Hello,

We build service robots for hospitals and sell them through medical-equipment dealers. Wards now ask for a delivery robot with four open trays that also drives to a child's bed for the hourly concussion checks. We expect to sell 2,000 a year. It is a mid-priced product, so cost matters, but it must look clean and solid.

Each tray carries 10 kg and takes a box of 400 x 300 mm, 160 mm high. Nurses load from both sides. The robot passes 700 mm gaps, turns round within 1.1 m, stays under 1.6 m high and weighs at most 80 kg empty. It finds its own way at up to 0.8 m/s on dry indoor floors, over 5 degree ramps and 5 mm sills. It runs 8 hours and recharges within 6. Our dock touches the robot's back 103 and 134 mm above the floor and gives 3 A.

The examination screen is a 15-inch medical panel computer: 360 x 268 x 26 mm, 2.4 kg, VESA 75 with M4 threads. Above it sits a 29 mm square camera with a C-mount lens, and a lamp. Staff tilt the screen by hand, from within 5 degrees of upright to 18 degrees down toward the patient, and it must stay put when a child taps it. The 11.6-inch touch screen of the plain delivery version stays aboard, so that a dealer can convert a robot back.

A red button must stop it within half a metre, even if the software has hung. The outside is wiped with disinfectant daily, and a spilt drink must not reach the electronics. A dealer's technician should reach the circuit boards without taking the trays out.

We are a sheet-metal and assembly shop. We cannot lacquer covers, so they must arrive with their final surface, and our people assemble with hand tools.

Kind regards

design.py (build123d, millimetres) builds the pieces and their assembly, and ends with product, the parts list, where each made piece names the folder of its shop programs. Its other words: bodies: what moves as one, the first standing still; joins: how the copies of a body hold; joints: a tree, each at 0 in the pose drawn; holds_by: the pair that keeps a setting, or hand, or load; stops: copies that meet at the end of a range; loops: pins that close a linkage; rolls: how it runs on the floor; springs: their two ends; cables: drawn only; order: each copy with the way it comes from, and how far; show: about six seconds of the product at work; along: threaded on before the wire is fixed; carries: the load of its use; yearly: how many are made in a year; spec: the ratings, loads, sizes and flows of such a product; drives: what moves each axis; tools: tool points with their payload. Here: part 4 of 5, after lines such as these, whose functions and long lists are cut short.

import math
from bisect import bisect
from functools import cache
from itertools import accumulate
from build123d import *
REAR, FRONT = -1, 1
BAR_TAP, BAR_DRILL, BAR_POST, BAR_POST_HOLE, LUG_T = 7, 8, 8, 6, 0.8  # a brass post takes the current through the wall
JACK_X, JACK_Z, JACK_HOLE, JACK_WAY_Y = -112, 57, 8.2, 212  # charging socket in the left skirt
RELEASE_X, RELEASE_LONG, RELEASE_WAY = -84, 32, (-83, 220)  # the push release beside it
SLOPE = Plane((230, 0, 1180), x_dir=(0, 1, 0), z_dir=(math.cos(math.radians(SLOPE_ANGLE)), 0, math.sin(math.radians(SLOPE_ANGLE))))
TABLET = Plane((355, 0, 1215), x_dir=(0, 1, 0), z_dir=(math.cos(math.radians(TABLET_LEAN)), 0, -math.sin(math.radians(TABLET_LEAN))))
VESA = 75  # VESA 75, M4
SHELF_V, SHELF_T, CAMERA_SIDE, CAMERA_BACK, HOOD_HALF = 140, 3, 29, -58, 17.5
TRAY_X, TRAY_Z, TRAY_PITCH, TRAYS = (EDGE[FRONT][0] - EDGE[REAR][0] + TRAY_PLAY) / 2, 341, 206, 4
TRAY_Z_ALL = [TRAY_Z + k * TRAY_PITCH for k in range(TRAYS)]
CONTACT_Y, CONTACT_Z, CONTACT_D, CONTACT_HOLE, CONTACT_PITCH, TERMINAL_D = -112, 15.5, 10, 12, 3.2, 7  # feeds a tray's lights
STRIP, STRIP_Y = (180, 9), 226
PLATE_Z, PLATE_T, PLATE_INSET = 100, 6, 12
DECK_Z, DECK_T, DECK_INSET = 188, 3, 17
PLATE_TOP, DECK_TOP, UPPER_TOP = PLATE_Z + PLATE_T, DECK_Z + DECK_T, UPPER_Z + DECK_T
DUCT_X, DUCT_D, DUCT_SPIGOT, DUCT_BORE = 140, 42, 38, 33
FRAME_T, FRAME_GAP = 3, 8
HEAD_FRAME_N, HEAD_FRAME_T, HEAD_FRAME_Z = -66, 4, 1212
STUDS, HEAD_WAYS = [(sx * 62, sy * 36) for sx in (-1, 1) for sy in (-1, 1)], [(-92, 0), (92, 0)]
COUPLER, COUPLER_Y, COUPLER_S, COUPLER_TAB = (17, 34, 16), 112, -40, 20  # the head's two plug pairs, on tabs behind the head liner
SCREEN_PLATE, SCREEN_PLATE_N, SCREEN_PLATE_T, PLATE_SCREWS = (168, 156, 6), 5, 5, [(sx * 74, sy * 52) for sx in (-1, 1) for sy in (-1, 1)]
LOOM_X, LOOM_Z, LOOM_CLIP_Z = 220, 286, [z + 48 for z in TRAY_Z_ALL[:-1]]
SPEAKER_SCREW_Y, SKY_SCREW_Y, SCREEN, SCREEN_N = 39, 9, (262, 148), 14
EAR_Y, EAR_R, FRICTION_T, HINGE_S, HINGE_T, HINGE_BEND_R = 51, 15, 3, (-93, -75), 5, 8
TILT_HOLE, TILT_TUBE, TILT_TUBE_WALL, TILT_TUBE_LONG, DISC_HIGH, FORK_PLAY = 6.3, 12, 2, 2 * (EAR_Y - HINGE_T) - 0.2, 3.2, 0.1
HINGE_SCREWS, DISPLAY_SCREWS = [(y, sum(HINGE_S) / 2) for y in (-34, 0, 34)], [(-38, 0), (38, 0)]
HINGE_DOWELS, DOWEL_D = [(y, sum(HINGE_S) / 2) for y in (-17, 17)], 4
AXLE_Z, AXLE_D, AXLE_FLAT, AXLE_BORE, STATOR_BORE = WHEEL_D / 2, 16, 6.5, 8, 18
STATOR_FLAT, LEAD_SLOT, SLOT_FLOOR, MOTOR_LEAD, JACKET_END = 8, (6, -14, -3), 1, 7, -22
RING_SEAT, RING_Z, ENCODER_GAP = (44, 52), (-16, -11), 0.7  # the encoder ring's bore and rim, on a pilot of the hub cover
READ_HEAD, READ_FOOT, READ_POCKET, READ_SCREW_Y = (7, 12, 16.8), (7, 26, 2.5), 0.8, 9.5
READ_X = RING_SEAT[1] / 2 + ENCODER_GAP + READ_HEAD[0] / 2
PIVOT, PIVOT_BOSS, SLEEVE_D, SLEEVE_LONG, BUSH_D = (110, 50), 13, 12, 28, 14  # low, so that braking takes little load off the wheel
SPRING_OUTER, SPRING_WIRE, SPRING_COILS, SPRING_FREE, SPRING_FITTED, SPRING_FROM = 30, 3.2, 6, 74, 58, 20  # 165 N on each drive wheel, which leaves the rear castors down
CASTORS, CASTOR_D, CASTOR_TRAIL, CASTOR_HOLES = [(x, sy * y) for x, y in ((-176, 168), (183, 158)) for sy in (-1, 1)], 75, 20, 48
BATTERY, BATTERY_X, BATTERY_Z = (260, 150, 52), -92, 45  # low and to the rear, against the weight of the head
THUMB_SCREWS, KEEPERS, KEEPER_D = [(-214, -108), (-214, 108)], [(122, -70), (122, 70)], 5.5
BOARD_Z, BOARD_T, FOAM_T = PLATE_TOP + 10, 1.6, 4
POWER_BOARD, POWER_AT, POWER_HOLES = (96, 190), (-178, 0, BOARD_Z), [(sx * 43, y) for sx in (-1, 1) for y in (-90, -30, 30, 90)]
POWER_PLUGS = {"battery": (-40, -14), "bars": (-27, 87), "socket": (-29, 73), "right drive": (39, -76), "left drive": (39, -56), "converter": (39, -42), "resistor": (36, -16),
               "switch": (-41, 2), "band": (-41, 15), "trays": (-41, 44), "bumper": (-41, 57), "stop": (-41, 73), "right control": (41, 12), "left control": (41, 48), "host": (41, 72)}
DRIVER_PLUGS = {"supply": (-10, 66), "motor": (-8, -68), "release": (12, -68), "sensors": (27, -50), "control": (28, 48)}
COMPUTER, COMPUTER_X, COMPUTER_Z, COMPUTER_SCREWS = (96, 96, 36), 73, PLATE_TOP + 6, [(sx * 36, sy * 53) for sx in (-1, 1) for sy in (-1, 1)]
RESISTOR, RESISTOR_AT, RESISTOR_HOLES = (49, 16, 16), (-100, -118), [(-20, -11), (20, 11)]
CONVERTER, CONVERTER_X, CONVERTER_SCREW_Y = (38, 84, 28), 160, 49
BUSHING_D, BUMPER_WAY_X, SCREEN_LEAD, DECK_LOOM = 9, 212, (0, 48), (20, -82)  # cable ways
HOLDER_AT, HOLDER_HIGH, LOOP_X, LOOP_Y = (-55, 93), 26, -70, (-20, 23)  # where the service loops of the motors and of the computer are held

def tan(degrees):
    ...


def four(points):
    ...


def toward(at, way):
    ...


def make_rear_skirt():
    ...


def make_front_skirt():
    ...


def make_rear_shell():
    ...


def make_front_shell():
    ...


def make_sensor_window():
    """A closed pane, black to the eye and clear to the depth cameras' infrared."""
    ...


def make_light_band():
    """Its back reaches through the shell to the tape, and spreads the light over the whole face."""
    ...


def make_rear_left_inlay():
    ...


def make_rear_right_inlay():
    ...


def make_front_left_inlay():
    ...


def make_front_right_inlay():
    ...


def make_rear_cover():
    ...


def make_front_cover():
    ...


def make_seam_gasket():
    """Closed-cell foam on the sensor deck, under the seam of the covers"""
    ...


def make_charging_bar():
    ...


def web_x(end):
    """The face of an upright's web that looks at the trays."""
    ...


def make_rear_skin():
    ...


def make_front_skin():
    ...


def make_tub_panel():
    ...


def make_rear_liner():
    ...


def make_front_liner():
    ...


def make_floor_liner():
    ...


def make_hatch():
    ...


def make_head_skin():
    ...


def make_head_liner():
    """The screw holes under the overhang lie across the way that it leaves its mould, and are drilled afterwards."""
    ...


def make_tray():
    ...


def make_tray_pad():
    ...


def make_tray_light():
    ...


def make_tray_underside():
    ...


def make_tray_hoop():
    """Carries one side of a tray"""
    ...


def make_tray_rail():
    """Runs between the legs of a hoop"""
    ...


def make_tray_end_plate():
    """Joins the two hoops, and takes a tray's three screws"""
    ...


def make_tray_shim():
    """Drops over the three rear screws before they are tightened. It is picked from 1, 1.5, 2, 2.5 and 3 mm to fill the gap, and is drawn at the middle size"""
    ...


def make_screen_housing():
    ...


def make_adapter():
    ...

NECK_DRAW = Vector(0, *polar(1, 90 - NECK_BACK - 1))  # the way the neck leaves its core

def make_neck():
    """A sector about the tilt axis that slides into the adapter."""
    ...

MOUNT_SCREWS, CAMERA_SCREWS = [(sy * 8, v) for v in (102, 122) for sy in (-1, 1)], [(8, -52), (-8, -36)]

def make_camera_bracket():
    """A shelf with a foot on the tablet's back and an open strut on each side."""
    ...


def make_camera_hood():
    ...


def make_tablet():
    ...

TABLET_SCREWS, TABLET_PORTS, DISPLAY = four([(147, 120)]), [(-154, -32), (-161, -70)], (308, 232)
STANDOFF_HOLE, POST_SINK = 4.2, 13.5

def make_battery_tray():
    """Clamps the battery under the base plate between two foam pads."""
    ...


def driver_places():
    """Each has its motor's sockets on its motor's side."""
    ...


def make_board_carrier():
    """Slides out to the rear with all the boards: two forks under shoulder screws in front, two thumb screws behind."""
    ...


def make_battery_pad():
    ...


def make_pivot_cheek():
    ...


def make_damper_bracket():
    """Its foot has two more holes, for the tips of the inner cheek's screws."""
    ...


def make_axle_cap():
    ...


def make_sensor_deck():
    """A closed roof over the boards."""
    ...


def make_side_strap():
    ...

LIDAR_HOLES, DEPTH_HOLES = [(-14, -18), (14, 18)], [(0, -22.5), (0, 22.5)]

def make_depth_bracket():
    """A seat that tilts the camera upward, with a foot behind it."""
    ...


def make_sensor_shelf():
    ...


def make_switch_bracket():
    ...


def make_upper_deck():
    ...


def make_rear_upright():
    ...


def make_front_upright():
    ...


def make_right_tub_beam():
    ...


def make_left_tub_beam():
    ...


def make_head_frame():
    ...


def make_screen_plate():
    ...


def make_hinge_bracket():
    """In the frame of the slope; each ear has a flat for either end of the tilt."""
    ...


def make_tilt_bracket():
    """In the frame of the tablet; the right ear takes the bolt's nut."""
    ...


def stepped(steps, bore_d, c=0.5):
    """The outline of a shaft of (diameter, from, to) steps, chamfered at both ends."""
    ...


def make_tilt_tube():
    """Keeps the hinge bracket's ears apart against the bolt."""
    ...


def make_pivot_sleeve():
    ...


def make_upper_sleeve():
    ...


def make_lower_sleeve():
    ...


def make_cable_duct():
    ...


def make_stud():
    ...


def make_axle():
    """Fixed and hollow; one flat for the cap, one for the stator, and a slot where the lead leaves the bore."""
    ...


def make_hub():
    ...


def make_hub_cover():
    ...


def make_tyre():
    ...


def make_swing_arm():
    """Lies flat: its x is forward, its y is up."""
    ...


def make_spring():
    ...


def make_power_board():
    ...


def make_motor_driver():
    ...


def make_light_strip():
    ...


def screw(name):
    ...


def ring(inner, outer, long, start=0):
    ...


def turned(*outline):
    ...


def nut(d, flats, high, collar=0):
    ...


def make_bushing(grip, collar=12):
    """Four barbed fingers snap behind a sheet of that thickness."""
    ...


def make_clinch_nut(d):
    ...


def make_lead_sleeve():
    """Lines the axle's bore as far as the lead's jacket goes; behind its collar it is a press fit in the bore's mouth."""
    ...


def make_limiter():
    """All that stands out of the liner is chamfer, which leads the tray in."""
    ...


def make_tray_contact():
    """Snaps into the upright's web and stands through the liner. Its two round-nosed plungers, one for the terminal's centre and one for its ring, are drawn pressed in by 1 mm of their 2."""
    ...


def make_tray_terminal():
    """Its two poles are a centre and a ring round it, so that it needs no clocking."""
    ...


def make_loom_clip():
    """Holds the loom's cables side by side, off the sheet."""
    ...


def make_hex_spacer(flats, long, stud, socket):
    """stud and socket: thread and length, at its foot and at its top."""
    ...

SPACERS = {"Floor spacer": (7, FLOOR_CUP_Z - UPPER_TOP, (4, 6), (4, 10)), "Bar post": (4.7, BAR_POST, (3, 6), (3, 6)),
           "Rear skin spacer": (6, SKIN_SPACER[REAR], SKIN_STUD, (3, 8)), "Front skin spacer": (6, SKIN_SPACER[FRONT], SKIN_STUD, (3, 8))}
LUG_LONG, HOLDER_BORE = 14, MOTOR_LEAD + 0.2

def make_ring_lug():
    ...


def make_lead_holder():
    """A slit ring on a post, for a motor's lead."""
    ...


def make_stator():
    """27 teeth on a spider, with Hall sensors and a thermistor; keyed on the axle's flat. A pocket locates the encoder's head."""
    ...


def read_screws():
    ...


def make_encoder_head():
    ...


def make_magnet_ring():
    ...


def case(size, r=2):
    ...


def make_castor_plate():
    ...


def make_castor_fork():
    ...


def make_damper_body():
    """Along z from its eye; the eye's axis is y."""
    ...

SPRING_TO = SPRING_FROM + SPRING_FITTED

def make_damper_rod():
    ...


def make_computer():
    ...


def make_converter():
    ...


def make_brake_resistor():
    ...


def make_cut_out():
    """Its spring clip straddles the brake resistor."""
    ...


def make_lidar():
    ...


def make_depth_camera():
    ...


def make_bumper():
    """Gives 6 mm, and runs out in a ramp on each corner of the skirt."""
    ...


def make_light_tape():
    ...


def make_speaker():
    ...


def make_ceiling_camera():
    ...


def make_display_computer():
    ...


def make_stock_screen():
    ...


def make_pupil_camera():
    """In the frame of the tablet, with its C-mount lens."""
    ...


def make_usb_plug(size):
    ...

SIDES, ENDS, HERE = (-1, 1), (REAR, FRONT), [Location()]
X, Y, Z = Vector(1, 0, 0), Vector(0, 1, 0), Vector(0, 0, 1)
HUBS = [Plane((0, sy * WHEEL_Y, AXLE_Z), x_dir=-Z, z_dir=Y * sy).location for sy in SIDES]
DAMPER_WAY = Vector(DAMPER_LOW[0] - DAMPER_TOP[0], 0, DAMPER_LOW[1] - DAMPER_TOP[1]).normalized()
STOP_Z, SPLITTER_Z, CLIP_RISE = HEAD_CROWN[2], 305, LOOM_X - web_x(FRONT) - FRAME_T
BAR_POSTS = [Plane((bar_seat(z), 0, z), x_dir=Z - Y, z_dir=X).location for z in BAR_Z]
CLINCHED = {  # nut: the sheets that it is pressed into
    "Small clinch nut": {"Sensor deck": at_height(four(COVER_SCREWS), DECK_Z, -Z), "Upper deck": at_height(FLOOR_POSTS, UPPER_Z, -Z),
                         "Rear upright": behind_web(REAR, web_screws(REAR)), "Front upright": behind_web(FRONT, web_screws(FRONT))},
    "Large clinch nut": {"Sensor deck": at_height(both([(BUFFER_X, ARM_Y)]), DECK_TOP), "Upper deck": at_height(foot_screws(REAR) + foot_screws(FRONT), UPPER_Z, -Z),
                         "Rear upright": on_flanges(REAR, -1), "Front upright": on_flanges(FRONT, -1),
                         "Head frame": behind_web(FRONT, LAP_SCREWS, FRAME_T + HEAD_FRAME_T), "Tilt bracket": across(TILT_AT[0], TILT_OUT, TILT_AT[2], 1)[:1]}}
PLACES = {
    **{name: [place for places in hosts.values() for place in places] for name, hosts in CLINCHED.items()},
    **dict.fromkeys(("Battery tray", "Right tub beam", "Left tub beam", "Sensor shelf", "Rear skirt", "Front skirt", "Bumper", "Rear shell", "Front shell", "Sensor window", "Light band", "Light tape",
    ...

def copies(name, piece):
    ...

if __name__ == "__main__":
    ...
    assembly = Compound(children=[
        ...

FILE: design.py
        *copies("Post screw", screw("ISO4762 M8x90")),  # Post screw
        *copies("Castor plate", make_castor_plate()),  # Castor plate
        *copies("Castor fork", make_castor_fork()),  # Castor fork
        *copies("Castor wheel", turned((8.1, -12.8), (18, -12.8), (20, -9), (54, -9), (56, -12), (61, -12), (61, 12), (56, 12), (54, 9), (20, 9), (18, 12.8), (8.1, 12.8))),  # Castor wheel
        *copies("Castor tyre", turned((61, -12), (69, -12), (73.5, -9), (CASTOR_D, -4), (CASTOR_D, 4), (73.5, 9), (69, 12), (61, 12))),  # Castor tyre
        *copies("Castor screw", screw("ISO7380 M6x10")),  # Castor screw
        *copies("Pivot cheek", make_pivot_cheek()),  # Pivot cheek
        *copies("Damper bracket", make_damper_bracket()),  # Damper bracket
        *copies("Cheek screw", screw("ISO4762 M6x10")),  # Cheek screw
        *copies("Pivot sleeve", make_pivot_sleeve()),  # Pivot sleeve
        *copies("Pivot bolt", screw("ISO4762 M6x45")),  # Pivot bolt
        *copies("Damper bolt", screw("ISO4762 M6x35")),  # Damper bolt
        *copies("Damper screw", screw("ISO4762 M6x40")),  # Damper screw
        *copies("Lock nut", nut(6, 10, 5.2, 1.8)),  # Lock nut
        *copies("Upper washer", ring(6.4, 12, 1.6)),  # Upper washer
        *copies("Lower washer", ring(6.4, 12, 1.6)),  # Lower washer
        *copies("Upper sleeve", make_upper_sleeve()),  # Upper sleeve
        *copies("Lower sleeve", make_lower_sleeve()),  # Lower sleeve
        *copies("Swing arm", make_swing_arm()),  # Swing arm
        *copies("Bush", turned((SLEEVE_D, -1), (20, -1), (20, 0), (BUSH_D + 0.04, 0), (BUSH_D + 0.04, 11), (SLEEVE_D, 11))),  # Bush
        *copies("Axle cap", make_axle_cap()),  # Axle cap
        *copies("Cap screw", screw("ISO4762 M8x25")),  # Cap screw
        *copies("Damper body", make_damper_body()),  # Damper body
        *copies("Damper rod", make_damper_rod()),  # Damper rod
        *copies("Spring seat", ring(20, SPRING_OUTER, 4, SPRING_TO)),  # Spring seat
        *copies("Lock ring", ring(20, 26, 3, SPRING_TO + 4)),  # Lock ring
        *copies("Spring", make_spring()),  # Spring
        *copies("Rebound buffer", turned((0, 0), (20, 0), (16.8, -4), (0, -4))),  # Rebound buffer
        *copies("Bump buffer", turned((0, 8), (6, 8), (6, 0), (20, 0), (20, -37), (16, -40), (0, -40))),  # Bump buffer
        *copies("Axle", make_axle()),  # Axle
        *copies("Lead sleeve", make_lead_sleeve()),  # Lead sleeve
        *copies("Stator", make_stator()),  # Stator
        *copies("Magnet ring", make_magnet_ring()),  # Magnet ring
        *copies("Encoder head", make_encoder_head()),  # Encoder head
        *copies("Encoder screw", screw("ISO7380 M3x6")),  # Encoder screw
        *copies("Encoder ring", ring(*RING_SEAT, RING_Z[1] - RING_Z[0], RING_Z[0])),  # Encoder ring
        *copies("Cover bearing inner", ring(17, 22.8, 10)),  # Cover bearing inner
        *copies("Cover bearing outer", ring(23.1, 35, 10)),  # Cover bearing outer
        *copies("Hub bearing inner", ring(15, 20.4, 9)),  # Hub bearing inner
        *copies("Hub bearing outer", ring(20.7, 32, 9)),  # Hub bearing outer
        *copies("Hub", make_hub()),  # Hub
        *copies("Hub cover", make_hub_cover()),  # Hub cover
        *copies("Hub screw", screw("ISO7380 M3x10")),  # Hub screw
        *copies("Tyre", make_tyre()),  # Tyre
        *copies("Battery tray", make_battery_tray()),  # Battery tray
        *copies("Battery pad", make_battery_pad()),  # Battery pad
        *copies("Box screw", screw("ISO7380 M5x6")),  # Box screw
        *copies("Battery", case(BATTERY, 6)),  # Battery
        *copies("Board carrier", make_board_carrier()),  # Board carrier
        *copies("Shoulder screw", turned((0, -6), (3.2, -6), (4, -5.6), (4, 0), (KEEPER_D, 0), (KEEPER_D, 2.2), (7.5, 2.2), (8.5, 2.7), (8.5, 4.6), (0, 4.6))),  # Shoulder screw
        *copies("Thumb screw", turned((0, -8), (3.2, -8), (4, -7.6), (4, 0), (8, 0), (8, 6), (16, 6), (16, 9.5), (0, 9.5))),  # Thumb screw
        *copies("Power board", make_power_board()),  # Power board
        *copies("Motor driver", make_motor_driver()),  # Motor driver
        *copies("Power standoff", ring(3, STANDOFF_HOLE, 10)),  # Power standoff
        *copies("Driver standoff", ring(3, STANDOFF_HOLE, 10)),  # Driver standoff
        *copies("Power screw", screw("ISO7380 M3x6")),  # Power screw
        *copies("Driver screw", screw("ISO7380 M3x6")),  # Driver screw
        *copies("Computer", make_computer()),  # Computer
        *copies("Computer standoff", ring(3, STANDOFF_HOLE, 6)),  # Computer standoff
        *copies("Computer screw", screw("ISO7380 M3x6")),  # Computer screw
        *copies("Brake resistor", make_brake_resistor()),  # Brake resistor
        *copies("Resistor cut-out", make_cut_out()),  # Resistor cut-out
        *copies("Resistor screw", screw("ISO4762 M3x8")),  # Resistor screw
        *copies("Converter", make_converter()),  # Converter
        *copies("Converter screw", screw("ISO7380 M4x8")),  # Converter screw
        *copies("Sensor shelf", make_sensor_shelf()),  # Sensor shelf
        *copies("Shelf screw", screw("ISO7380 M4x8")),  # Shelf screw
        *copies("Sensor screw", screw("ISO7380 M3x6")),  # Sensor screw
        *copies("Lidar", make_lidar()),  # Lidar
        *copies("Depth bracket", make_depth_bracket()),  # Depth bracket
        *copies("Depth camera", make_depth_camera()),  # Depth camera
        *copies("Switch bracket", make_switch_bracket()),  # Switch bracket
        *copies("Bracket screw", screw("ISO7380 M4x8")),  # Bracket screw
        *copies("Main switch", turned((0, -4), (12, -4), (12, -2), (18, -2), (18, 0), (16, 0), (16, 12), (14, 12), (14, 28), (0, 28))),  # Main switch
        *copies("Charge socket", turned((0, -13), (6.5, -13), (6.5, -8), (8, -8), (8, 0), (10, 0), (10, 2), (5.6, 2), (5.6, -7), (2.1, -7), (2.1, 0), (0, 0))),  # Charge socket
        *copies("Socket nut", nut(8, 13, 4)),  # Socket nut
        *copies("Push release", turned((0, -RELEASE_LONG), (14, -RELEASE_LONG), (14, -12), (16, -12), (16, 0), (18, 0), (18, 1.2), (13, 1.2), (13, 2.4), (0, 2.4))),  # Push release
        *copies("Lead holder", make_lead_holder()),  # Lead holder
        *copies("Panel nut", nut(16, 19, 3)),  # Panel nut
        *copies("Plate bushing", make_bushing(PLATE_T)),  # Plate bushing
        *copies("Sensor deck", make_sensor_deck()),  # Sensor deck
        *copies("Side strap", make_side_strap()),  # Side strap
        *copies("Strap screw", screw("ISO7380 M4x8")),  # Strap screw
        *copies("Cable duct", make_cable_duct()),  # Cable duct
        *copies("Rear skirt", make_rear_skirt()),  # Rear skirt
        *copies("Front skirt", make_front_skirt()),  # Front skirt
        *copies("Lug screw", screw("TAPPING 3.5x16")),  # Lug screw
        *copies("Skirt screw", screw("ISO7380 M4x20")),  # Skirt screw
        *copies("Bumper", make_bumper()),  # Bumper
        *copies("Rear shell", make_rear_shell()),  # Rear shell
        *copies("Front shell", make_front_shell()),  # Front shell
        *copies("Sensor window", make_sensor_window()),  # Sensor window
        *copies("Seam gasket", make_seam_gasket()),  # Seam gasket
        *copies("Side screw", screw("ISO7380 M4x10")),  # Side screw
        *copies("Light band", make_light_band()),  # Light band
        *copies("Light tape", make_light_tape()),  # Light tape
        *copies("Rear left inlay", make_rear_left_inlay()),  # Rear left inlay
        *copies("Rear right inlay", make_rear_right_inlay()),  # Rear right inlay
        *copies("Front left inlay", make_front_left_inlay()),  # Front left inlay
        *copies("Front right inlay", make_front_right_inlay()),  # Front right inlay
        *copies("Charging bar", make_charging_bar()),  # Charging bar
        *copies("Bar washer", ring(3.2, 7, 0.5)),  # Bar washer
        *copies("Bar screw", screw("ISO7380 M3x8")),  # Bar screw
        *copies("Bar post", make_hex_spacer(*SPACERS["Bar post"])),  # Bar post
        *copies("Ring lug", make_ring_lug()),  # Ring lug
        *copies("Terminal washer", ring(3.2, 7, 0.5)),  # Terminal washer
        *copies("Terminal screw", screw("ISO7380 M3x6")),  # Terminal screw
        *copies("Rear cover", make_rear_cover()),  # Rear cover
        *copies("Front cover", make_front_cover()),  # Front cover
        *copies("Cover screw", screw("ISO7380 M4x8")),  # Cover screw
        *copies("Upper deck", make_upper_deck()),  # Upper deck
        *copies("Small clinch nut", make_clinch_nut(4)),  # Small clinch nut
        *copies("Large clinch nut", make_clinch_nut(6)),  # Large clinch nut
        *copies("Rear upright", make_rear_upright()),  # Rear upright
        *copies("Front upright", make_front_upright()),  # Front upright
        *copies("Right tub beam", make_right_tub_beam()),  # Right tub beam
        *copies("Left tub beam", make_left_tub_beam()),  # Left tub beam
        *copies("Foot screw", screw("ISO4762 M6x12")),  # Foot screw
        *copies("Beam screw", screw("ISO4762 M6x12")),  # Beam screw
        *copies("Loom clip", make_loom_clip()),  # Loom clip
        *copies("Deck clip", make_loom_clip()),  # Deck clip
        *copies("Tray contact", make_tray_contact()),  # Tray contact
        *copies("Light splitter", case((29, 20, 16))),  # Light splitter
        *copies("Tub panel", make_tub_panel()),  # Tub panel
        *copies("Panel screw", screw("TAPPING 3.5x13")),  # Panel screw
        *copies("Rear skin", make_rear_skin()),  # Rear skin
        *copies("Front skin", make_front_skin()),  # Front skin
        *copies("Rear skin spacer", make_hex_spacer(*SPACERS["Rear skin spacer"])),  # Rear skin spacer
        *copies("Front skin spacer", make_hex_spacer(*SPACERS["Front skin spacer"])),  # Front skin spacer
        *copies("Skin screw", screw("ISO7380 M3x8")),  # Skin screw
        *copies("Floor spacer", make_hex_spacer(*SPACERS["Floor spacer"])),  # Floor spacer
        *copies("Floor liner", make_floor_liner()),  # Floor liner
        *copies("Floor screw", screw("ISO7380 M4x8")),  # Floor screw
        *copies("Rear liner", make_rear_liner()),  # Rear liner
        *copies("Front liner", make_front_liner()),  # Front liner
        *copies("Head liner", make_head_liner()),  # Head liner
        *copies("Liner screw", screw("ISO7380 M4x8")),  # Liner screw
        *copies("Hatch", make_hatch()),  # Hatch
        *copies("Hatch screw", screw("ISO7380 M3x6")),  # Hatch screw
        *copies("Head frame", make_head_frame()),  # Head frame
        *copies("Lap screw", screw("ISO7380 M6x12")),  # Lap screw
        *copies("Head skin", make_head_skin()),  # Head skin
        *copies("Brow screw", screw("TAPPING 3.5x13")),  # Brow screw
        *copies("Overhang screw", screw("ISO7050 2.9x9.5")),  # Overhang screw
        *copies("Speaker", make_speaker()),  # Speaker
        *copies("Speaker screw", screw("ISO7380 M3x6")),  # Speaker screw
        *copies("Ceiling camera", make_ceiling_camera()),  # Ceiling camera
        *copies("Ceiling screw", screw("ISO7380 M3x8")),  # Ceiling screw
        *copies("Power coupler", case(COUPLER)),  # Power coupler
        *copies("Network coupler", case(COUPLER)),  # Network coupler
        *copies("Stop button", turned((0, -20), (15, -20), (15, -10), (16, -10), (16, 0), (22, 0), (22, 3), (32, 4), (33, 9), (30, 13), (20, 15.5), (0, 16))),  # Stop button
        *copies("Tray", make_tray()),  # Tray
        *copies("Tray hoop", make_tray_hoop()),  # Tray hoop
        *copies("Tray rail", make_tray_rail()),  # Tray rail
        *copies("Tray end plate", make_tray_end_plate()),  # Tray end plate
        *copies("Tray terminal", make_tray_terminal()),  # Tray terminal
        *copies("Tray underside", make_tray_underside()),  # Tray underside
        *copies("Tray pad", make_tray_pad()),  # Tray pad
        *copies("Tray light", make_tray_light()),  # Tray light
        *copies("Light strip", make_light_strip()),  # Light strip
        *copies("Pan screw", screw("TAPPING 2.9x9.5")),  # Pan screw
        *copies("Liner sleeve", make_limiter()),  # Liner sleeve
        *copies("Tray shim", make_tray_shim()),  # Tray shim
        *copies("Tray screw", screw("ISO4762 M4x20")),  # Tray screw
        *copies("Screen housing", make_screen_housing()),  # Screen housing
        *copies("Screen plate", make_screen_plate()),  # Screen plate
        *copies("Screen bushing", make_bushing(SCREEN_PLATE_T)),  # Screen bushing
        *copies("Stud", make_stud()),  # Stud
        *copies("Stud screw", screw("ISO7380 M6x16")),  # Stud screw
        *copies("Plate screw", screw("TAPPING 3.5x13")),  # Plate screw
        *copies("Display computer", make_display_computer()),  # Display computer
        *copies("Display screw", screw("ISO7380 M3x10")),  # Display screw
        *copies("Stock screen", make_stock_screen()),  # Stock screen
        *copies("Hinge bracket", make_hinge_bracket()),  # Hinge bracket
        *copies("Hinge screw", screw("ISO7380 M5x10")),  # Hinge screw
        *copies("Hinge dowel", turned(*stepped([(DOWEL_D, 0, 10)], 0, 0.4))),  # Hinge dowel
        *copies("Tilt tube", make_tilt_tube()),  # Tilt tube
        *copies("Friction washer", turned((16, 0), (28, 0), (28, FRICTION_T - 0.6), (26.8, FRICTION_T), (16, FRICTION_T))),  # Friction washer
        *copies("Adapter", make_adapter()),  # Adapter
        *copies("Housing screw", screw("TAPPING 2.9x13")),  # Housing screw
        *copies("Tilt bracket", make_tilt_bracket()),  # Tilt bracket
        *copies("Neck", make_neck()),  # Neck
        *copies("VESA screw", screw("ISO4762 M4x12")),  # VESA screw
        *copies("Disc spring", ring(6.2, 15, DISC_HIGH)),  # Disc spring
        *copies("Tilt bolt", screw("ISO4762 M6x130")),  # Tilt bolt
        *copies("Tablet", make_tablet()),  # Tablet
        *copies("Tablet glass", case((DISPLAY[0] - 0.4, DISPLAY[1] - 0.4, 1.5), 1)),  # Tablet glass
        *copies("Tablet screw", screw("ISO7380 M3x6")),  # Tablet screw
        *copies("Tablet plug", make_usb_plug((16, 11, 22))),  # Tablet plug
        *copies("Radio stick", make_usb_plug((18, 18, 12))),  # Radio stick
        *copies("Camera bracket", make_camera_bracket()),  # Camera bracket
        *copies("Mount screw", screw("ISO4762 M3x8")),  # Mount screw
        *copies("Camera hood", make_camera_hood()),  # Camera hood
        *copies("Hood screw", screw("ISO7380 M3x6")),  # Hood screw
        *copies("Pupil camera", make_pupil_camera()),  # Pupil camera
        *copies("Camera screw", screw("ISO7380 M3x8")),  # Camera screw
        *copies("Camera plug", turned((0, 5), (5, 5), (5, 0), (7, 0), (7, -15), (5, -18), (0, -18))),  # Camera plug
        *copies("Pupil lamp", case((2 * HOOD_HALF - 2, 31, 3))),  # Pupil lamp
    ])


# ======== The product ========
def named(*names, pick=slice(None)):
    """The copies of these pieces, or those that the slice picks."""
    return [copy for name in names for copy in [f"{name}-{k + 1}" for k in range(len(PLACES[name]))][pick]]


def side(k, *names):
    return named(*names, pick=slice(k, None, 2))


def clinched(name, host):
    hosts = [sheet for sheet, places in CLINCHED[name].items() for _ in places]
    return [copy for copy, sheet in zip(named(name), hosts) if sheet == host]


def threads(d, planes, long, male=False, pitch=None):
    return [{"male": male, "d": d, "pitch": pitch or {3: 0.5, 4: 0.7, 5: 0.8, 6: 1}[d], "from": tuple(p.origin), "to": tuple(p.offset(long).origin)} for p in planes]


def spacer_threads(name, pitch=None):
    _, long, stud, socket = SPACERS[name]
    return threads(stud[0], [toward((0, 0, 0), -Z)], stud[1], True, pitch) + threads(socket[0], [toward((0, 0, long), -Z)], socket[1])


def put(what, way=None, travel=30):
    what = named(what) if isinstance(what, str) and what in PLACES else [what] if isinstance(what, str) else what
    return {"put": what} if way is None else {"put": what, "from": [round(v, 5) + 0 for v in way], "travel": travel}


def group(name, steps, way, travel):
    return [{"group": name, "steps": steps}, put("@" + name, way, travel)]


def with_nuts(host, small=None, large=None):
    """A sheet, and its clinch nuts from the ways given."""
    return [put(host), *(put(clinched(name, host), way, 10) for name, way in zip(CLINCHED, (small, large)) if way is not None)]


def drive_unit(k):
    """A hub motor, clamped in its arm, goes down between the cheeks; its damper follows."""
    out, name, n = Y * SIDES[k], SIDE_NAMES[k], k + 1
    stator = group(f"{name} stator", [put(f"Stator-{n}"), put(f"Encoder head-{n}", -out, 20), put(side(k, "Encoder screw"), -out, 20)], out, 45)
    cover = group(f"{name} cover", [put(f"Hub cover-{n}"), put(side(k, "Cover bearing inner", "Cover bearing outer"), out, 15), put(f"Encoder ring-{n}", out, 10)], -out, 50)
    hub = group(f"{name} hub", [put(f"Hub-{n}"), put(side(k, "Hub bearing inner", "Hub bearing outer"), -out, 45), put(f"Magnet ring-{n}", -out, 45), put(f"Tyre-{n}", out, 50)], out, 50)
    motor = group(f"{name} motor", [put(f"Axle-{n}"), put(f"Lead sleeve-{n}", -out, 40), *stator, *cover, *hub, put(side(k, "Hub screw"), -out, 15)], -Z, 150)
    unit = [put(f"Swing arm-{n}"), put(f"Bush-{n}", -out, 15), put(f"Bush-{n + 2}", out, 15), put(f"Pivot sleeve-{n}", -out, 35), *motor, put(f"Axle cap-{n}", -Z, 90), put(side(k, "Cap screw"), -Z, 90)]
    damper = [put(side(k, "Damper body", "Damper rod")), put(f"Spring-{n}", DAMPER_WAY, 95), put(f"Spring seat-{n}", DAMPER_WAY, 35), put(f"Lock ring-{n}", DAMPER_WAY, 35), put(side(k, "Upper sleeve", "Lower sleeve"), out, 20)]
    return [*group(f"{name} drive", unit, Z, 200), put(f"Pivot bolt-{n}", -out, 50), put(f"Lock nut-{n}", out, 15), put(f"Damper bracket-{n}", Z), put(named("Cheek screw", pick=slice(8 + 2 * k, 10 + 2 * k)), Z, 60),
            *group(f"{name} damper", damper, -out, 40), put(side(k, "Upper washer", "Lower washer"), -out, 10), put(side(k, "Damper bolt", "Damper screw"), -out, 45), put(f"Lock nut-{n + 2}", out, 20)]


def tray_unit(k):
    """A tray is closed on the bench. It slides in from the left on its ledges, so that its terminal meets the contact last, and is screwed tight in front before it is shimmed behind."""
    pair = slice(2 * k, 2 * k + 2)
    frame = group(f"tray frame {k + 1}", [put(f"Tray hoop-{2 * k + 1}"), put(f"Tray rail-{2 * k + 1}", Z, 15), *(put(f"Tray end plate-{2 * k + n}", X * end, 10) for n, end in enumerate(ENDS, 1)),
                                          put(f"Tray hoop-{2 * k + 2}", -Z, 15), put(f"Tray rail-{2 * k + 2}", Z, 15)], -Z, 50)
    steps = [put(f"Tray-{k + 1}"), put(f"Tray terminal-{k + 1}", X, 10), *frame, put(named("Light strip", pick=pair), -Z, 15), put(named("Tray light", pick=pair), -Z, 20),
             put(f"Tray underside-{k + 1}", -Z, 10), put(named("Pan screw", pick=slice(8 * k, 8 * k + 8)), -Z, 15)]
    screws = [{"put": named("Tray screw", pick=slice(first, first + 3)), "path": [[-end * 40, 0, 0], [0, -400, 0]]} for end, first in zip(ENDS, (3 * k, 3 * (k + TRAYS)))]
    return [*group(f"tray {k + 1}", steps, Y, 500), *screws[::-1], {"put": [f"Tray shim-{k + 1}"], "path": [[0, 0, 25], [0, -400, 0]]}, put(f"Tray pad-{k + 1}", Z, 40)]


def upright_unit(end, name, *steps):
    """An upright, with its clinch nuts pressed in from inside the channel."""
    nuts = clinched("Large clinch nut", name)
    return group(name.lower(), [*with_nuts(name, X * end), *(put(nuts[k::2], Y * -sy, 10) for k, sy in enumerate(SIDES)), *steps], Z, 60)


def liner_unit(end, name):
    sleeves = named("Liner sleeve", pick=slice(3 * TRAYS) if end == REAR else slice(3 * TRAYS, None))
    return group(name.lower(), [put(name), put(sleeves, X * end, 15)], X * -end, 40)


def skin_unit(end, name):
    screws = named("Skin screw", pick=slice(6) if end == REAR else slice(6, None))
    return [*group(name.lower(), [put(name), put(f"{name} spacer", X * -end, 15)], X * end, 130), put(screws, X * -end, 20)]


def each_side(name, out, travel):
    return [put(side(k, name), Y * sy * out, travel) for k, sy in enumerate(SIDES)]


def lead(d, *points, finish="black rubber"):
    """A cable along straight runs with round corners; a point is on the frame unless it names its body."""
    points = [p if isinstance(p, tuple) and isinstance(p[0], str) else ("frame", p) for p in points]
    spots = [Vector(p) for _, p in points]
    ways, longs = [(b - a).normalized() for a, b in zip(spots, spots[1:])], [(b - a).length for a, b in zip(spots, spots[1:])]
    backs = [0, *(4.2 * d * tan(a.get_angle(b) / 2) for a, b in zip(ways, ways[1:])), 0]
    fits = [min(1, 0.97 * long / (a + b or 1)) for long, a, b in zip(longs, backs, backs[1:])]
    through = [(points[0][0], spots[0], ways[0])]
    for k in range(1, len(spots) - 1):
        back = backs[k] * min(fits[k - 1], fits[k])
        through += [(points[k][0], spots[k] - ways[k - 1] * back, ways[k - 1]), (points[k][0], spots[k] + ways[k] * back, ways[k])]
    through.append((points[-1][0], spots[-1], ways[-1]))
    return {"d": d, "finish": finish, "through": [[body, [round(v, 2) for v in at], [round(v, 3) for v in way]] for body, at, way in through]}


def power(plug, z):
    """From a socket of the power board up to that height."""
    x, y = POWER_AT[0] + POWER_PLUGS[plug][0], POWER_PLUGS[plug][1]
    return (x, y, BOARD_Z + BOARD_T), (x, y, z)


def driver(k, plug, z):
    """From that height down into a socket of a motor driver."""
    at = (driver_places()[k] * Pos(*DRIVER_PLUGS[plug])).position
    return (at.X, at.Y, z), (at.X, at.Y, BOARD_Z + BOARD_T)


def slope(y, s, level):
    return SLOPE.from_local_coords((y, s, level))


def tablet(y, v, n):
    return "tablet", TABLET.from_local_coords((y, v, n))


def riser(y):
    """Up the duct, across the tub and up the front upright."""
    return (DUCT_X, y, LOOM_Z), (LOOM_X, y, LOOM_Z), (LOOM_X, y, 920), (226, y, 975)

def motor_leads(k):
    """The jacket ends in the axle. The cores go on in glass-fibre sleeves through its slot, to the winding with its sensors, and to the encoder's head."""
    sy, arm, level = SIDES[k], f"{SIDE_NAMES[k]} arm", LEAD_SLOT[2] - 3.5

    def inside(*points):
        return [(arm, (HUBS[k] * Pos(point)).position) for point in ((0, 0, JACKET_END), *points)]

    y, z = sy * HOLDER_AT[1], PLATE_TOP + HOLDER_HIGH
    loop = (-190, y, z), (-190, y, 177)
    return [lead(MOTOR_LEAD, *inside(), (arm, (0, y, AXLE_Z)), (0, y, z), *loop, *driver(k, "motor", 177)),
            lead(3, *driver(k, "motor", 146)[::-1], *driver(k, "sensors", 146)),
            lead(4, *inside((0, 0, level), (21, 0, level), (31, 22, level)), finish="yellow rubber"),
            lead(2, *inside((0, 0, level - 1), (READ_X - READ_HEAD[0] / 2, 0, level - 1)), finish="grey rubber")]


def computer_loop(y):
    """From the computer's front, back over the boards, and forward again through a clip under the deck."""
    return (COMPUTER_FRONT, y, 141), (COMPUTER_FRONT + 16, y, 141), (COMPUTER_FRONT + 16, y, 167), (LOOP_X - 28, y, 153), (LOOP_X - 28, y, CLIP_Z), (85, y, CLIP_Z)


def release_lead(k):
    """Up through the base plate, behind the left wheel, and in a loop to one driver."""
    x, y = RELEASE_WAY[0] + 1.75 * SIDES[k], RELEASE_WAY[1]
    return lead(3.4, (x, y, JACK_Z + 6), (x, y, 130 + 4 * k), (-120, 205, 140 + 4 * k), (-120, 145, 152 + 4 * k), (-192, 125, 152 + 4 * k), (-192, 72, 170 + 4 * k), *driver(k, "release", 170 + 4 * k), finish="yellow rubber")


def bar_lead(k):
    end, beyond = ((BAR_POSTS[k] * Pos(along, 0, BAR_POST + 2)).position for along in (LUG_LONG, LUG_LONG + 16))
    z = 172 - 4 * k
    return lead(2.5, *(Vector(point) - X * 2 * SIDES[k] for point in power("bars", z)), (-234, beyond.Y - 6, z), beyond + X * 3, end)


def resistor_lead(pole, x, z):
    """One core, in a service loop, to that place on the brake resistor."""
    (px, py, board), _ = power("resistor", 0)
    top, y = 146 + 1.5 * pole, RESISTOR_AT[1]
    return lead(2.5, (px, py + 1.5 * pole, board), (px, py + 1.5 * pole, top), (-205, -50, top), (-205, y - 10, top - 10), (-160, y, z), (RESISTOR_AT[0] + x, y, z), finish="red rubber")


def head_tail(sy):
    """From a coupler, with slack to fit the head, through the skin and into the pedestal."""
    way = HEAD_WAYS[sy > 0]
    return slope(sy * COUPLER_Y, COUPLER_S + COUPLER[1] / 2, COUPLER_N), slope(sy * COUPLER_Y, 45, COUPLER_N), slope(sy * 84, 45, COUPLER_N), slope(*way, COUPLER_N + 2), slope(*way, -8)


def to_coupler(sy):
    return (226, sy * COUPLER_Y, 1045), slope(sy * COUPLER_Y, COUPLER_S - 36, COUPLER_N), slope(sy * COUPLER_Y, COUPLER_S - COUPLER[1] / 2, COUPLER_N)


def tray_leads(k):
    """Splitter to contact; terminal to the right strip; from there over the hoops' rear legs to the left strip."""
    z, x = TRAY_Z_ALL[k], 223 + 4.5 * k

    def run(end, sy):
        points = ((199.4, -CONTACT_Y, CONTACT_Z), (199, 123, 14.5), (199, 135, 6), (194, 170, 6), (164, 215, 6), (128, STRIP_Y + BOARD_T / 2, 6), (STRIP[0] / 2, STRIP_Y + BOARD_T / 2, 6))
        return [(TRAY_X + end * px, sy * py, z + pz) for px, py, pz in points]

    return [lead(2.5, (x, CONTACT_Y, SPLITTER_Z + 16), (x, CONTACT_Y, z + CONTACT_Z), (web_x(FRONT) + FRAME_T + 2.6, CONTACT_Y, z + CONTACT_Z)),
            lead(2, *run(FRONT, -1)), lead(2, *run(REAR, -1)[::-1], *run(REAR, 1))]


def battery_lead(pole, colour):
    """One core, up through the notch at the rear of the base plate."""
    (x, y, z), _ = power("battery", 0)
    rear, rise = BATTERY_X - BATTERY[0] / 2, 9 - 2.5 * pole
    return lead(4, (rear, rise, 82), (rear - 15, rise, 82), (rear - 15, rise, 160), (x, y - 2.5 * pole, 160), (x, y - 2.5 * pole, z), finish=f"{colour} rubber")


SIDE_NAMES, CORNER_NAMES = ("right", "left"), ("rear right", "rear left", "front right", "front left")
WHITE, BLACK, LINER, DARK, OPAL = "#f1f1f0 plastic", "#141416 plastic", "#222327 plastic", "#37383b plastic", "#c3cbff plastic"
COAT, ZINC = "black paint", "zinc steel"
MOTOR, ENCODER = "frameless outer-rotor motor 48 V 150 W, 27 slots, 30 poles, with Hall sensors and thermistor", "magnetic ring encoder 5 V, 4096 counts"
CASTOR, DAMPER = "ball-race swivel castor 75 mm, plate 62 x 62, height 100, 50 kg", "oil damper, 100 mm between eyes, stroke 18"
PANEL_PC = "medical panel computer 15 inch, 12 V 25 W, with microphone, VESA 75"
NORMAL, OUT, NECK_WAY = SLOPE.z_dir, TABLET.z_dir, TABLET.from_local_coords(NECK_DRAW) - TABLET.origin
COMPUTER_FRONT, CONVERTER_TOP = COMPUTER_X + COMPUTER[0] / 2, PLATE_TOP + CONVERTER[2]
LOOM_Y, CLIP_Z, COUPLER_N = DECK_LOOM[1], DECK_Z - CLIP_RISE, HEAD_FRAME_N + HEAD_FRAME_T + COUPLER[2] / 2

product = {
    "name": "Ward assistance robot",
    "yearly": 2000,
    # The machine screws of chassis, running gear, uprights and head have a locking patch (DIN 267-28) or a lock nut; the patch is not drawn
    "pieces": {
        "Base plate": {"folder": "base_plate", "material": "mild steel S235", "finish": COAT},
        "Lower post": {"folder": "lower_post", "material": "aluminium 6061-T6", "finish": "aluminium"},
        "Upper post": {"folder": "upper_post", "material": "aluminium 6063-T6", "finish": COAT},
        "Post foot screw": {"bought": "ISO10642 M6x20"},
        "Post screw": {"bought": "ISO4762 M8x90"},
        "Castor plate": {"bought": CASTOR, "finish": "zinc steel", "grams": 130},
        "Castor fork": {"bought": CASTOR, "finish": "zinc steel", "grams": 130},
        "Castor wheel": {"bought": CASTOR, "finish": "#d5d5d2 plastic", "grams": 60, "material": "PA6"},
        "Castor tyre": {"bought": CASTOR, "finish": "#5c5e62 plastic", "grams": 40, "material": "TPU"},
        "Castor screw": {"bought": "ISO7380 M6x10"},
        "Pivot cheek": {"folder": "pivot_cheek", "material": "mild steel S235", "finish": ZINC},
        "Damper bracket": {"folder": "damper_bracket", "material": "mild steel S235", "finish": ZINC},
        "Cheek screw": {"bought": "ISO4762 M6x10"},
        "Pivot sleeve": {"folder": "pivot_sleeve", "material": "free-cutting steel 11SMnPb30", "finish": "steel"},
        "Pivot bolt": {"bought": "ISO4762 M6x45"},
        "Damper bolt": {"bought": "ISO4762 M6x35"},
        "Damper screw": {"bought": "ISO4762 M6x40"},
        "Lock nut": {"bought": "ISO7040 M6"},
        "Upper washer": {"bought": "ISO7089 M6"},
        "Lower washer": {"bought": "ISO7089 M6"},
        "Upper sleeve": {"folder": "upper_sleeve", "material": "free-cutting steel 11SMnPb30", "finish": "steel"},
        "Lower sleeve": {"folder": "lower_sleeve", "material": "free-cutting steel 11SMnPb30", "finish": "steel"},
        "Swing arm": {"folder": "swing_arm", "material": "aluminium 6061-T6", "finish": "aluminium"},
        "Bush": {"bought": "flanged plain bearing 12 x 14 x 12", "finish": "#6b6b60 plastic", "grams": 1, "material": "acetal (POM)"},
        "Axle cap": {"folder": "axle_cap", "material": "mild steel S235", "finish": ZINC},
        "Cap screw": {"bought": "ISO4762 M8x25"},  # tightened to 6 N m
        "Damper body": {"bought": DAMPER, "finish": "aluminium", "grams": 70},
        "Damper rod": {"bought": DAMPER, "finish": "chrome", "grams": 45, "threads": threads(20, [Plane.XY.offset(SPRING_TO - 2)], 9, True, 1)},
        "Spring seat": {"bought": "knurled preload ring M20 x 1", "finish": "aluminium", "grams": 5, "threads": threads(20, [Plane.XY.offset(SPRING_TO)], 4, False, 1)},
        "Lock ring": {"bought": "knurled lock ring M20 x 1", "finish": "aluminium", "grams": 2, "threads": threads(20, [Plane.XY.offset(SPRING_TO + 4)], 3, False, 1)},
        "Spring": {"folder": "spring", "material": "spring steel", "finish": "#c0281e paint"},
        "Rebound buffer": {"bought": "FOOT 20x4"},
        "Bump buffer": {"bought": "rubber buffer 20 x 40 with M6 stud", "finish": "black rubber", "grams": 22, "material": "rubber NR", "threads": threads(6, [Plane.XY], 8, True)},
        "Axle": {"folder": "axle", "material": "steel C45", "finish": "steel"},
        "Lead sleeve": {"bought": "silicone cable sleeve 7 x 8 with strain-relief collar", "finish": "black rubber", "grams": 1, "material": "silicone"},
        "Stator": {"bought": MOTOR, "finish": "copper", "grams": 1050, "threads": threads(3, read_screws(), 4 - READ_POCKET)},
        "Magnet ring": {"bought": MOTOR, "finish": "steel", "grams": 480},
        "Encoder head": {"bought": ENCODER, "finish": "green plastic", "grams": 4},
        "Encoder screw": {"bought": "ISO7380 M3x6"},
        "Encoder ring": {"bought": ENCODER, "finish": "dark grey plastic", "grams": 14},
        "Cover bearing inner": {"bought": "BEARING 6003"},
        "Cover bearing outer": {"bought": "BEARING 6003"},
        "Hub bearing inner": {"bought": "BEARING 6002"},
        "Hub bearing outer": {"bought": "BEARING 6002"},
        "Hub": {"folder": "hub", "material": "aluminium A380", "finish": "aluminium"},
        "Hub cover": {"folder": "hub_cover", "material": "aluminium A380", "finish": "aluminium"},
        "Hub screw": {"bought": "ISO7380 M3x10"},
        "Tyre": {"folder": "tyre", "material": "rubber NR", "finish": "black rubber"},
        "Battery tray": {"folder": "battery_tray", "material": "mild steel S235", "finish": COAT},
        "Battery pad": {"folder": "battery_pad", "material": "foam", "finish": "dark grey foam"},
        "Box screw": {"bought": "ISO7380 M5x6"},
        "Battery": {"bought": "lithium-ion battery pack 48 V 12 Ah with protection board, fuse and thermistor", "finish": "#2468c8 plastic", "grams": 4000},
        "Board carrier": {"folder": "board_carrier", "material": "aluminium 5052-H32", "finish": "aluminium"},
        "Shoulder screw": {"bought": "shoulder screw DIN 923 M4 x 2.2", "finish": ZINC, "grams": 2, "threads": threads(4, [toward((0, 0, 0), (0, 0, -1))], 6, True)},
        "Thumb screw": {"bought": "knurled thumb screw DIN 464 M4 x 8", "finish": ZINC, "grams": 8, "threads": threads(4, [toward((0, 0, 0), (0, 0, -1))], 8, True)},
        "Power board": {"folder": "power_board", "material": "FR4", "finish": "green plastic"},
        "Motor driver": {"folder": "motor_driver", "material": "FR4", "finish": "green plastic"},
        "Power standoff": {"bought": "STANDOFF M3x10"},
        "Driver standoff": {"bought": "STANDOFF M3x10"},
        "Power screw": {"bought": "ISO7380 M3x6"},
        "Driver screw": {"bought": "ISO7380 M3x6"},
        "Computer": {"bought": "navigation computer 12 V 15 W with fan, WLAN and inertial unit", "finish": "dark grey paint", "grams": 420},
        "Computer standoff": {"bought": "STANDOFF M3x6"},
        "Computer screw": {"bought": "ISO7380 M3x6"},
        "Brake resistor": {"bought": "wire-wound resistor 22 ohm 50 W in an aluminium case", "finish": "#c9a23a paint", "grams": 30},
        "Resistor cut-out": {"bought": "clip-on thermal fuse 130 C, 60 V DC 5 A", "finish": ZINC, "grams": 4},  # in series with the resistor
        "Resistor screw": {"bought": "ISO4762 M3x8"},
        "Converter": {"bought": "DC converter 48 V to 12 V 10 A, fused outputs", "finish": "aluminium", "grams": 220},
        "Converter screw": {"bought": "ISO7380 M4x8"},
        "Sensor shelf": {"folder": "sensor_shelf", "material": "mild steel S235", "finish": COAT},
        "Shelf screw": {"bought": "ISO7380 M4x8"},
        "Sensor screw": {"bought": "ISO7380 M3x6"},
        "Lidar": {"bought": "laser scanner 12 V 4 W, 270 degrees, 20 m", "finish": BLACK, "grams": 150, "threads": threads(3, [Plane((x, y, 0)) for x, y in LIDAR_HOLES], 7)},
        "Depth bracket": {"folder": "depth_bracket", "material": "mild steel S235", "finish": COAT},
        "Depth camera": {"bought": "stereo depth camera USB 5 V 2 W, 87 degrees", "finish": "dark grey paint", "grams": 75, "threads": threads(3, [Plane((x, y, 0)) for x, y in DEPTH_HOLES], 7)},
        "Switch bracket": {"folder": "switch_bracket", "material": "mild steel S235", "finish": ZINC},
        "Bracket screw": {"bought": "ISO7380 M4x8"},
        "Main switch": {"bought": "latching push switch 16 mm, 60 V 0.5 A", "finish": "chrome", "grams": 18, "threads": threads(16, [Plane.XY], 12, True, 1)},  # carries 1.3 mA, for the gates of the main transistors
        "Charge socket": {"bought": "JACK 5.5x2.1", "finish": "chrome"},  # 54.6 V, 3 A; a plug opens its third contact
        "Socket nut": {"bought": "ISO4035 M8x1"},
        "Push release": {"bought": "latching push switch 16 mm, four closed contacts, 60 V 10 A", "finish": "chrome", "grams": 25, "threads": threads(16, [toward((0, 0, 0), -Z)], 12, True, 1)},
        "Lead holder": {"bought": "stand-off cable holder 7 mm with M4 stud", "finish": BLACK, "grams": 3, "material": "PA6", "threads": threads(4, [toward((0, 0, 0), -Z)], 6, True)},
        "Panel nut": {"bought": "panel nut M16 x 1", "finish": "zinc steel", "grams": 3, "threads": threads(16, [Plane.XY], 3, False, 1)},
        "Plate bushing": {"bought": "snap bushing for a 9 mm hole in 6 mm", "finish": BLACK, "grams": 1, "material": "PA6"},
        "Sensor deck": {"folder": "sensor_deck", "material": "mild steel S235", "finish": COAT},
        "Side strap": {"folder": "side_strap", "material": "mild steel S235", "finish": ZINC},
        "Strap screw": {"bought": "ISO7380 M4x8"},
        "Cable duct": {"folder": "cable_duct", "material": "acetal (POM)", "finish": BLACK},
        "Rear skirt": {"folder": "rear_skirt", "material": "PC-ABS", "finish": BLACK},
        "Front skirt": {"folder": "front_skirt", "material": "PC-ABS", "finish": BLACK},
        "Lug screw": {"bought": "TAPPING 3.5x16"},
        "Skirt screw": {"bought": "ISO7380 M4x20"},
        "Bumper": {"bought": "safety edge 370 x 8 mm, normally closed, 24 V", "finish": "black rubber", "grams": 45, "material": "rubber EPDM"},
        "Rear shell": {"folder": "rear_shell", "material": "PC-ABS", "finish": WHITE},
        "Front shell": {"folder": "front_shell", "material": "PC-ABS", "finish": WHITE},
        "Sensor window": {"folder": "sensor_window", "material": "PC", "finish": BLACK},  # dyed black, clear to infrared
        "Seam gasket": {"folder": "seam_gasket", "material": "foam", "finish": "dark grey foam"},
        "Side screw": {"bought": "ISO7380 M4x10"},
        "Light band": {"folder": "light_band", "material": "SAN", "finish": OPAL},
        "Light tape": {"bought": "flexible chip-on-board LED tape 440 x 15 mm, 12 V 3 W, blue", "finish": "white plastic", "grams": 13},
        "Rear left inlay": {"folder": "rear_left_inlay", "material": "PC-ABS", "finish": BLACK},
        "Rear right inlay": {"folder": "rear_right_inlay", "material": "PC-ABS", "finish": BLACK},
        "Front left inlay": {"folder": "front_left_inlay", "material": "PC-ABS", "finish": BLACK},
        "Front right inlay": {"folder": "front_right_inlay", "material": "PC-ABS", "finish": BLACK},
        "Charging bar": {"folder": "charging_bar", "material": "brass C260", "finish": "chrome"},
        "Bar washer": {"bought": "ISO7089 M3"},
        "Bar screw": {"bought": "ISO7380 M3x8"},  # only holds the bar in its seat, at 0.2 N m
        "Bar post": {"bought": "brass hexagon spacer M3 x 8, male and female", "finish": "brass", "grams": 1.2, "material": "brass C360", "threads": spacer_threads("Bar post")},  # bar, post, lug and washer are clamped metal to metal
        "Ring lug": {"bought": "tinned ring lug M3 for 1.5 mm2", "finish": ZINC, "grams": 0.6, "material": "copper"},
        "Terminal washer": {"bought": "DIN137 M3"},
        "Terminal screw": {"bought": "ISO7380 M3x6"},
        "Rear cover": {"folder": "rear_cover", "material": "PC-ABS", "finish": BLACK},
        "Front cover": {"folder": "front_cover", "material": "PC-ABS", "finish": BLACK},
        "Cover screw": {"bought": "ISO7380 M4x8", "finish": "blackened steel"},
        "Upper deck": {"folder": "upper_deck", "material": "structural steel S355", "finish": COAT},
        "Small clinch nut": {"bought": "CLINCH M4"},
        "Large clinch nut": {"bought": "CLINCH M6"},
        "Rear upright": {"folder": "rear_upright", "material": "structural steel S355", "finish": ZINC},
        "Front upright": {"folder": "front_upright", "material": "structural steel S355", "finish": ZINC},
        "Right tub beam": {"folder": "right_tub_beam", "material": "structural steel S355", "finish": ZINC},
        "Left tub beam": {"folder": "left_tub_beam", "material": "structural steel S355", "finish": ZINC},
        "Foot screw": {"bought": "ISO4762 M6x12"},
        "Beam screw": {"bought": "ISO4762 M6x12"},
        "Loom clip": {"bought": "self-adhesive flat cable clamp 23 x 4", "finish": BLACK, "grams": 2, "material": "PA6"},
        "Deck clip": {"bought": "self-adhesive flat cable clamp 23 x 4", "finish": BLACK, "grams": 2, "material": "PA6"},
        "Tray contact": {"bought": "two-pole spring contact 12 V 1 A, snap-in for a 9 mm hole in 3 mm", "finish": BLACK, "grams": 2, "material": "PA6"},
        "Light splitter": {"bought": "four-way plug block 12 V 5 A, self-adhesive", "finish": "grey plastic", "grams": 10},
        "Tub panel": {"folder": "tub_panel", "material": "PC-ABS", "finish": WHITE},
        "Panel screw": {"bought": "TAPPING 3.5x13"},
        "Rear skin": {"folder": "rear_skin", "material": "PC-ABS", "finish": WHITE},
        "Front skin": {"folder": "front_skin", "material": "PC-ABS", "finish": WHITE},
        "Rear skin spacer": {"bought": "hexagon spacer M3 x 20 with thread-forming stud ST2.9", "finish": ZINC, "grams": 4, "threads": spacer_threads("Rear skin spacer", -1.1)},
        "Front skin spacer": {"bought": "hexagon spacer M3 x 30 with thread-forming stud ST2.9", "finish": ZINC, "grams": 7, "threads": spacer_threads("Front skin spacer", -1.1)},
        "Skin screw": {"bought": "ISO7380 M3x8"},
        "Floor spacer": {"bought": "hexagon spacer M4 x 45, male and female", "finish": "zinc steel", "grams": 13, "threads": spacer_threads("Floor spacer")},
        "Floor liner": {"folder": "floor_liner", "material": "PC-ABS", "finish": BLACK},
        "Floor screw": {"bought": "ISO7380 M4x8", "finish": "blackened steel"},
        "Rear liner": {"folder": "rear_liner", "material": "PC-ABS", "finish": LINER},
        "Front liner": {"folder": "front_liner", "material": "PC-ABS", "finish": LINER},
        "Head liner": {"folder": "head_liner", "material": "PC-ABS", "finish": LINER},
        "Liner screw": {"bought": "ISO7380 M4x8", "finish": "blackened steel"},
        "Hatch": {"folder": "hatch", "material": "PC-ABS", "finish": LINER},
        "Hatch screw": {"bought": "ISO7380 M3x6", "finish": "blackened steel"},
        "Head frame": {"folder": "head_frame", "material": "mild steel S235", "finish": ZINC},
        "Lap screw": {"bought": "ISO7380 M6x12"},
        "Head skin": {"folder": "head_skin", "material": "PC-ABS", "finish": WHITE},
        "Brow screw": {"bought": "TAPPING 3.5x13"},
        "Overhang screw": {"bought": "countersunk tapping screw ISO 7050 ST2.9 x 9.5", "finish": "blackened steel", "grams": 0.4, "threads": threads(2.9, [toward((0, 0, -1.3), (0, 0, -1))], 8.2, True, -1.1)},
        "Speaker": {"bought": "loudspeaker 66 mm, 4 ohm 5 W", "finish": BLACK, "grams": 90},
        "Speaker screw": {"bought": "ISO7380 M3x6"},
        "Ceiling camera": {"bought": "infrared camera module USB 5 V 1 W, 120 degrees", "finish": BLACK, "grams": 20, "threads": threads(3, [Plane((0, sy * SKY_SCREW_Y, 0)) for sy in (-1, 1)], 7)},
        "Ceiling screw": {"bought": "ISO7380 M3x8"},
        "Power coupler": {"bought": "keyed four-pole plug pair 12 V 5 A, self-adhesive", "finish": "grey plastic", "grams": 8},
        "Network coupler": {"bought": "shielded RJ45 coupler, self-adhesive", "finish": "grey plastic", "grams": 10},
        "Stop button": {"bought": "emergency stop button 16 mm, latching, two closed contacts, 24 V 2 A", "finish": "#e02a20 plastic", "grams": 20, "threads": threads(16, [toward((0, 0, 0), (0, 0, -1))], 10, True, 1)},  # a contact for each channel
        "Tray": {"folder": "tray", "material": "PC-ABS", "finish": LINER},
        "Tray hoop": {"folder": "tray_hoop", "material": "mild steel S235", "finish": ZINC},  # hoops, rails and end plates are MIG-welded in a jig, then plated
        "Tray rail": {"folder": "tray_rail", "material": "mild steel S235", "finish": ZINC},
        "Tray end plate": {"folder": "tray_end_plate", "material": "structural steel S355", "finish": ZINC},
        "Tray terminal": {"bought": "two-pole concentric contact pad 12 V 1 A, press-in", "finish": BLACK, "grams": 1, "material": "PA6"},
        "Tray underside": {"folder": "tray_underside", "material": "ABS", "finish": LINER},
        "Tray pad": {"folder": "tray_pad", "material": "silicone", "finish": "#26272b rubber"},
        "Tray light": {"folder": "tray_light", "material": "PC", "finish": OPAL},
        "Light strip": {"folder": "light_strip", "material": "FR4", "finish": "white plastic"},  # the last strip's onward socket stays empty
        "Pan screw": {"bought": "TAPPING 2.9x9.5", "finish": "blackened steel"},
        "Liner sleeve": {"bought": "compression limiter 6.6 x 11 x 9, split", "finish": ZINC, "grams": 4, "material": "mild steel S235"},  # springs into its hole; its slit is not drawn
        "Tray shim": {"folder": "tray_shim", "material": "mild steel S235", "finish": ZINC},
        "Tray screw": {"bought": "ISO4762 M4x20", "finish": "blackened steel"},
        "Screen housing": {"folder": "screen_housing", "material": "PC-ABS", "finish": DARK},
        "Screen plate": {"folder": "screen_plate", "material": "mild steel S235", "finish": ZINC},
        "Screen bushing": {"bought": "snap bushing for a 9 mm hole in 5 mm", "finish": BLACK, "grams": 1, "material": "PA6"},
        "Stud": {"folder": "stud", "material": "aluminium 6061-T6", "finish": "aluminium"},
        "Stud screw": {"bought": "ISO7380 M6x16"},
        "Plate screw": {"bought": "TAPPING 3.5x13"},
        "Display computer": {"bought": "display computer 12 V 10 W with audio amplifier", "finish": "aluminium", "grams": 140, "threads": threads(3, [toward((y, s, 0), (0, 0, -1)) for y, s in DISPLAY_SCREWS], 7)},
        "Display screw": {"bought": "ISO7380 M3x10"},
        "Stock screen": {"bought": "touch screen 11.6 inch 1080p, 12 V 6 W", "finish": BLACK, "grams": 380},  # the body's own screen, which the adapter covers and the display computer keeps dark
        "Hinge bracket": {"folder": "hinge_bracket", "material": "structural steel S355", "finish": ZINC},  # MIG-welded to the tilt tube, then plated
        "Hinge screw": {"bought": "ISO7380 M5x10"},
        "Hinge dowel": {"bought": "ISO2338 4x10"},
        "Tilt tube": {"folder": "tilt_tube", "material": "mild steel S235", "finish": ZINC},
        "Friction washer": {"bought": "friction washer 16 x 28 x 3", "finish": "brown plastic", "grams": 1, "material": "phenolic laminate"},
        "Adapter": {"folder": "adapter", "material": "PC-ABS", "finish": DARK},
        "Housing screw": {"bought": "TAPPING 2.9x13", "finish": "blackened steel"},
        "Tilt bracket": {"folder": "tilt_bracket", "material": "structural steel S355", "finish": COAT},
        "Neck": {"folder": "neck", "material": "PC-ABS", "finish": DARK},
        "VESA screw": {"bought": "ISO4762 M4x12"},
        "Disc spring": {"bought": "stack of four disc springs 15 x 6.2 x 0.7, two and two, free height 3.6", "finish": "blackened steel", "grams": 3, "material": "spring steel"},  # drawn as one flat ring, at the 0.9 kN to which the bolt is set on the bench
        "Tilt bolt": {"bought": "ISO4762 M6x130", "finish": "blackened steel"},  # head and nut both turn with the tablet, so tilting cannot undo it
        "Tablet": {"bought": PANEL_PC, "finish": "#45464a paint", "grams": 2100, "threads": threads(4, [Plane((y, v, 0)) for y, v in four([(VESA / 2, VESA / 2)])], 9) + threads(3, [Plane((y, v, 0)) for y, v in MOUNT_SCREWS + TABLET_SCREWS], 8)},
        "Tablet glass": {"bought": PANEL_PC, "finish": "#0c1420 plastic", "grams": 260},
        "Tablet screw": {"bought": "ISO7380 M3x6", "finish": ZINC},  # the panel computer's own case screws
        "Tablet plug": {"bought": "keyed power plug 12 V 4 A", "finish": DARK, "grams": 6},
        "Radio stick": {"bought": "USB radio stick 5 V", "finish": BLACK, "grams": 5},
        "Camera bracket": {"folder": "camera_bracket", "material": "structural steel S355", "finish": COAT},
        "Mount screw": {"bought": "ISO4762 M3x8", "finish": ZINC},
        "Camera hood": {"folder": "camera_hood", "material": "PC-ABS", "finish": BLACK},
        "Hood screw": {"bought": "ISO7380 M3x6", "finish": "blackened steel"},
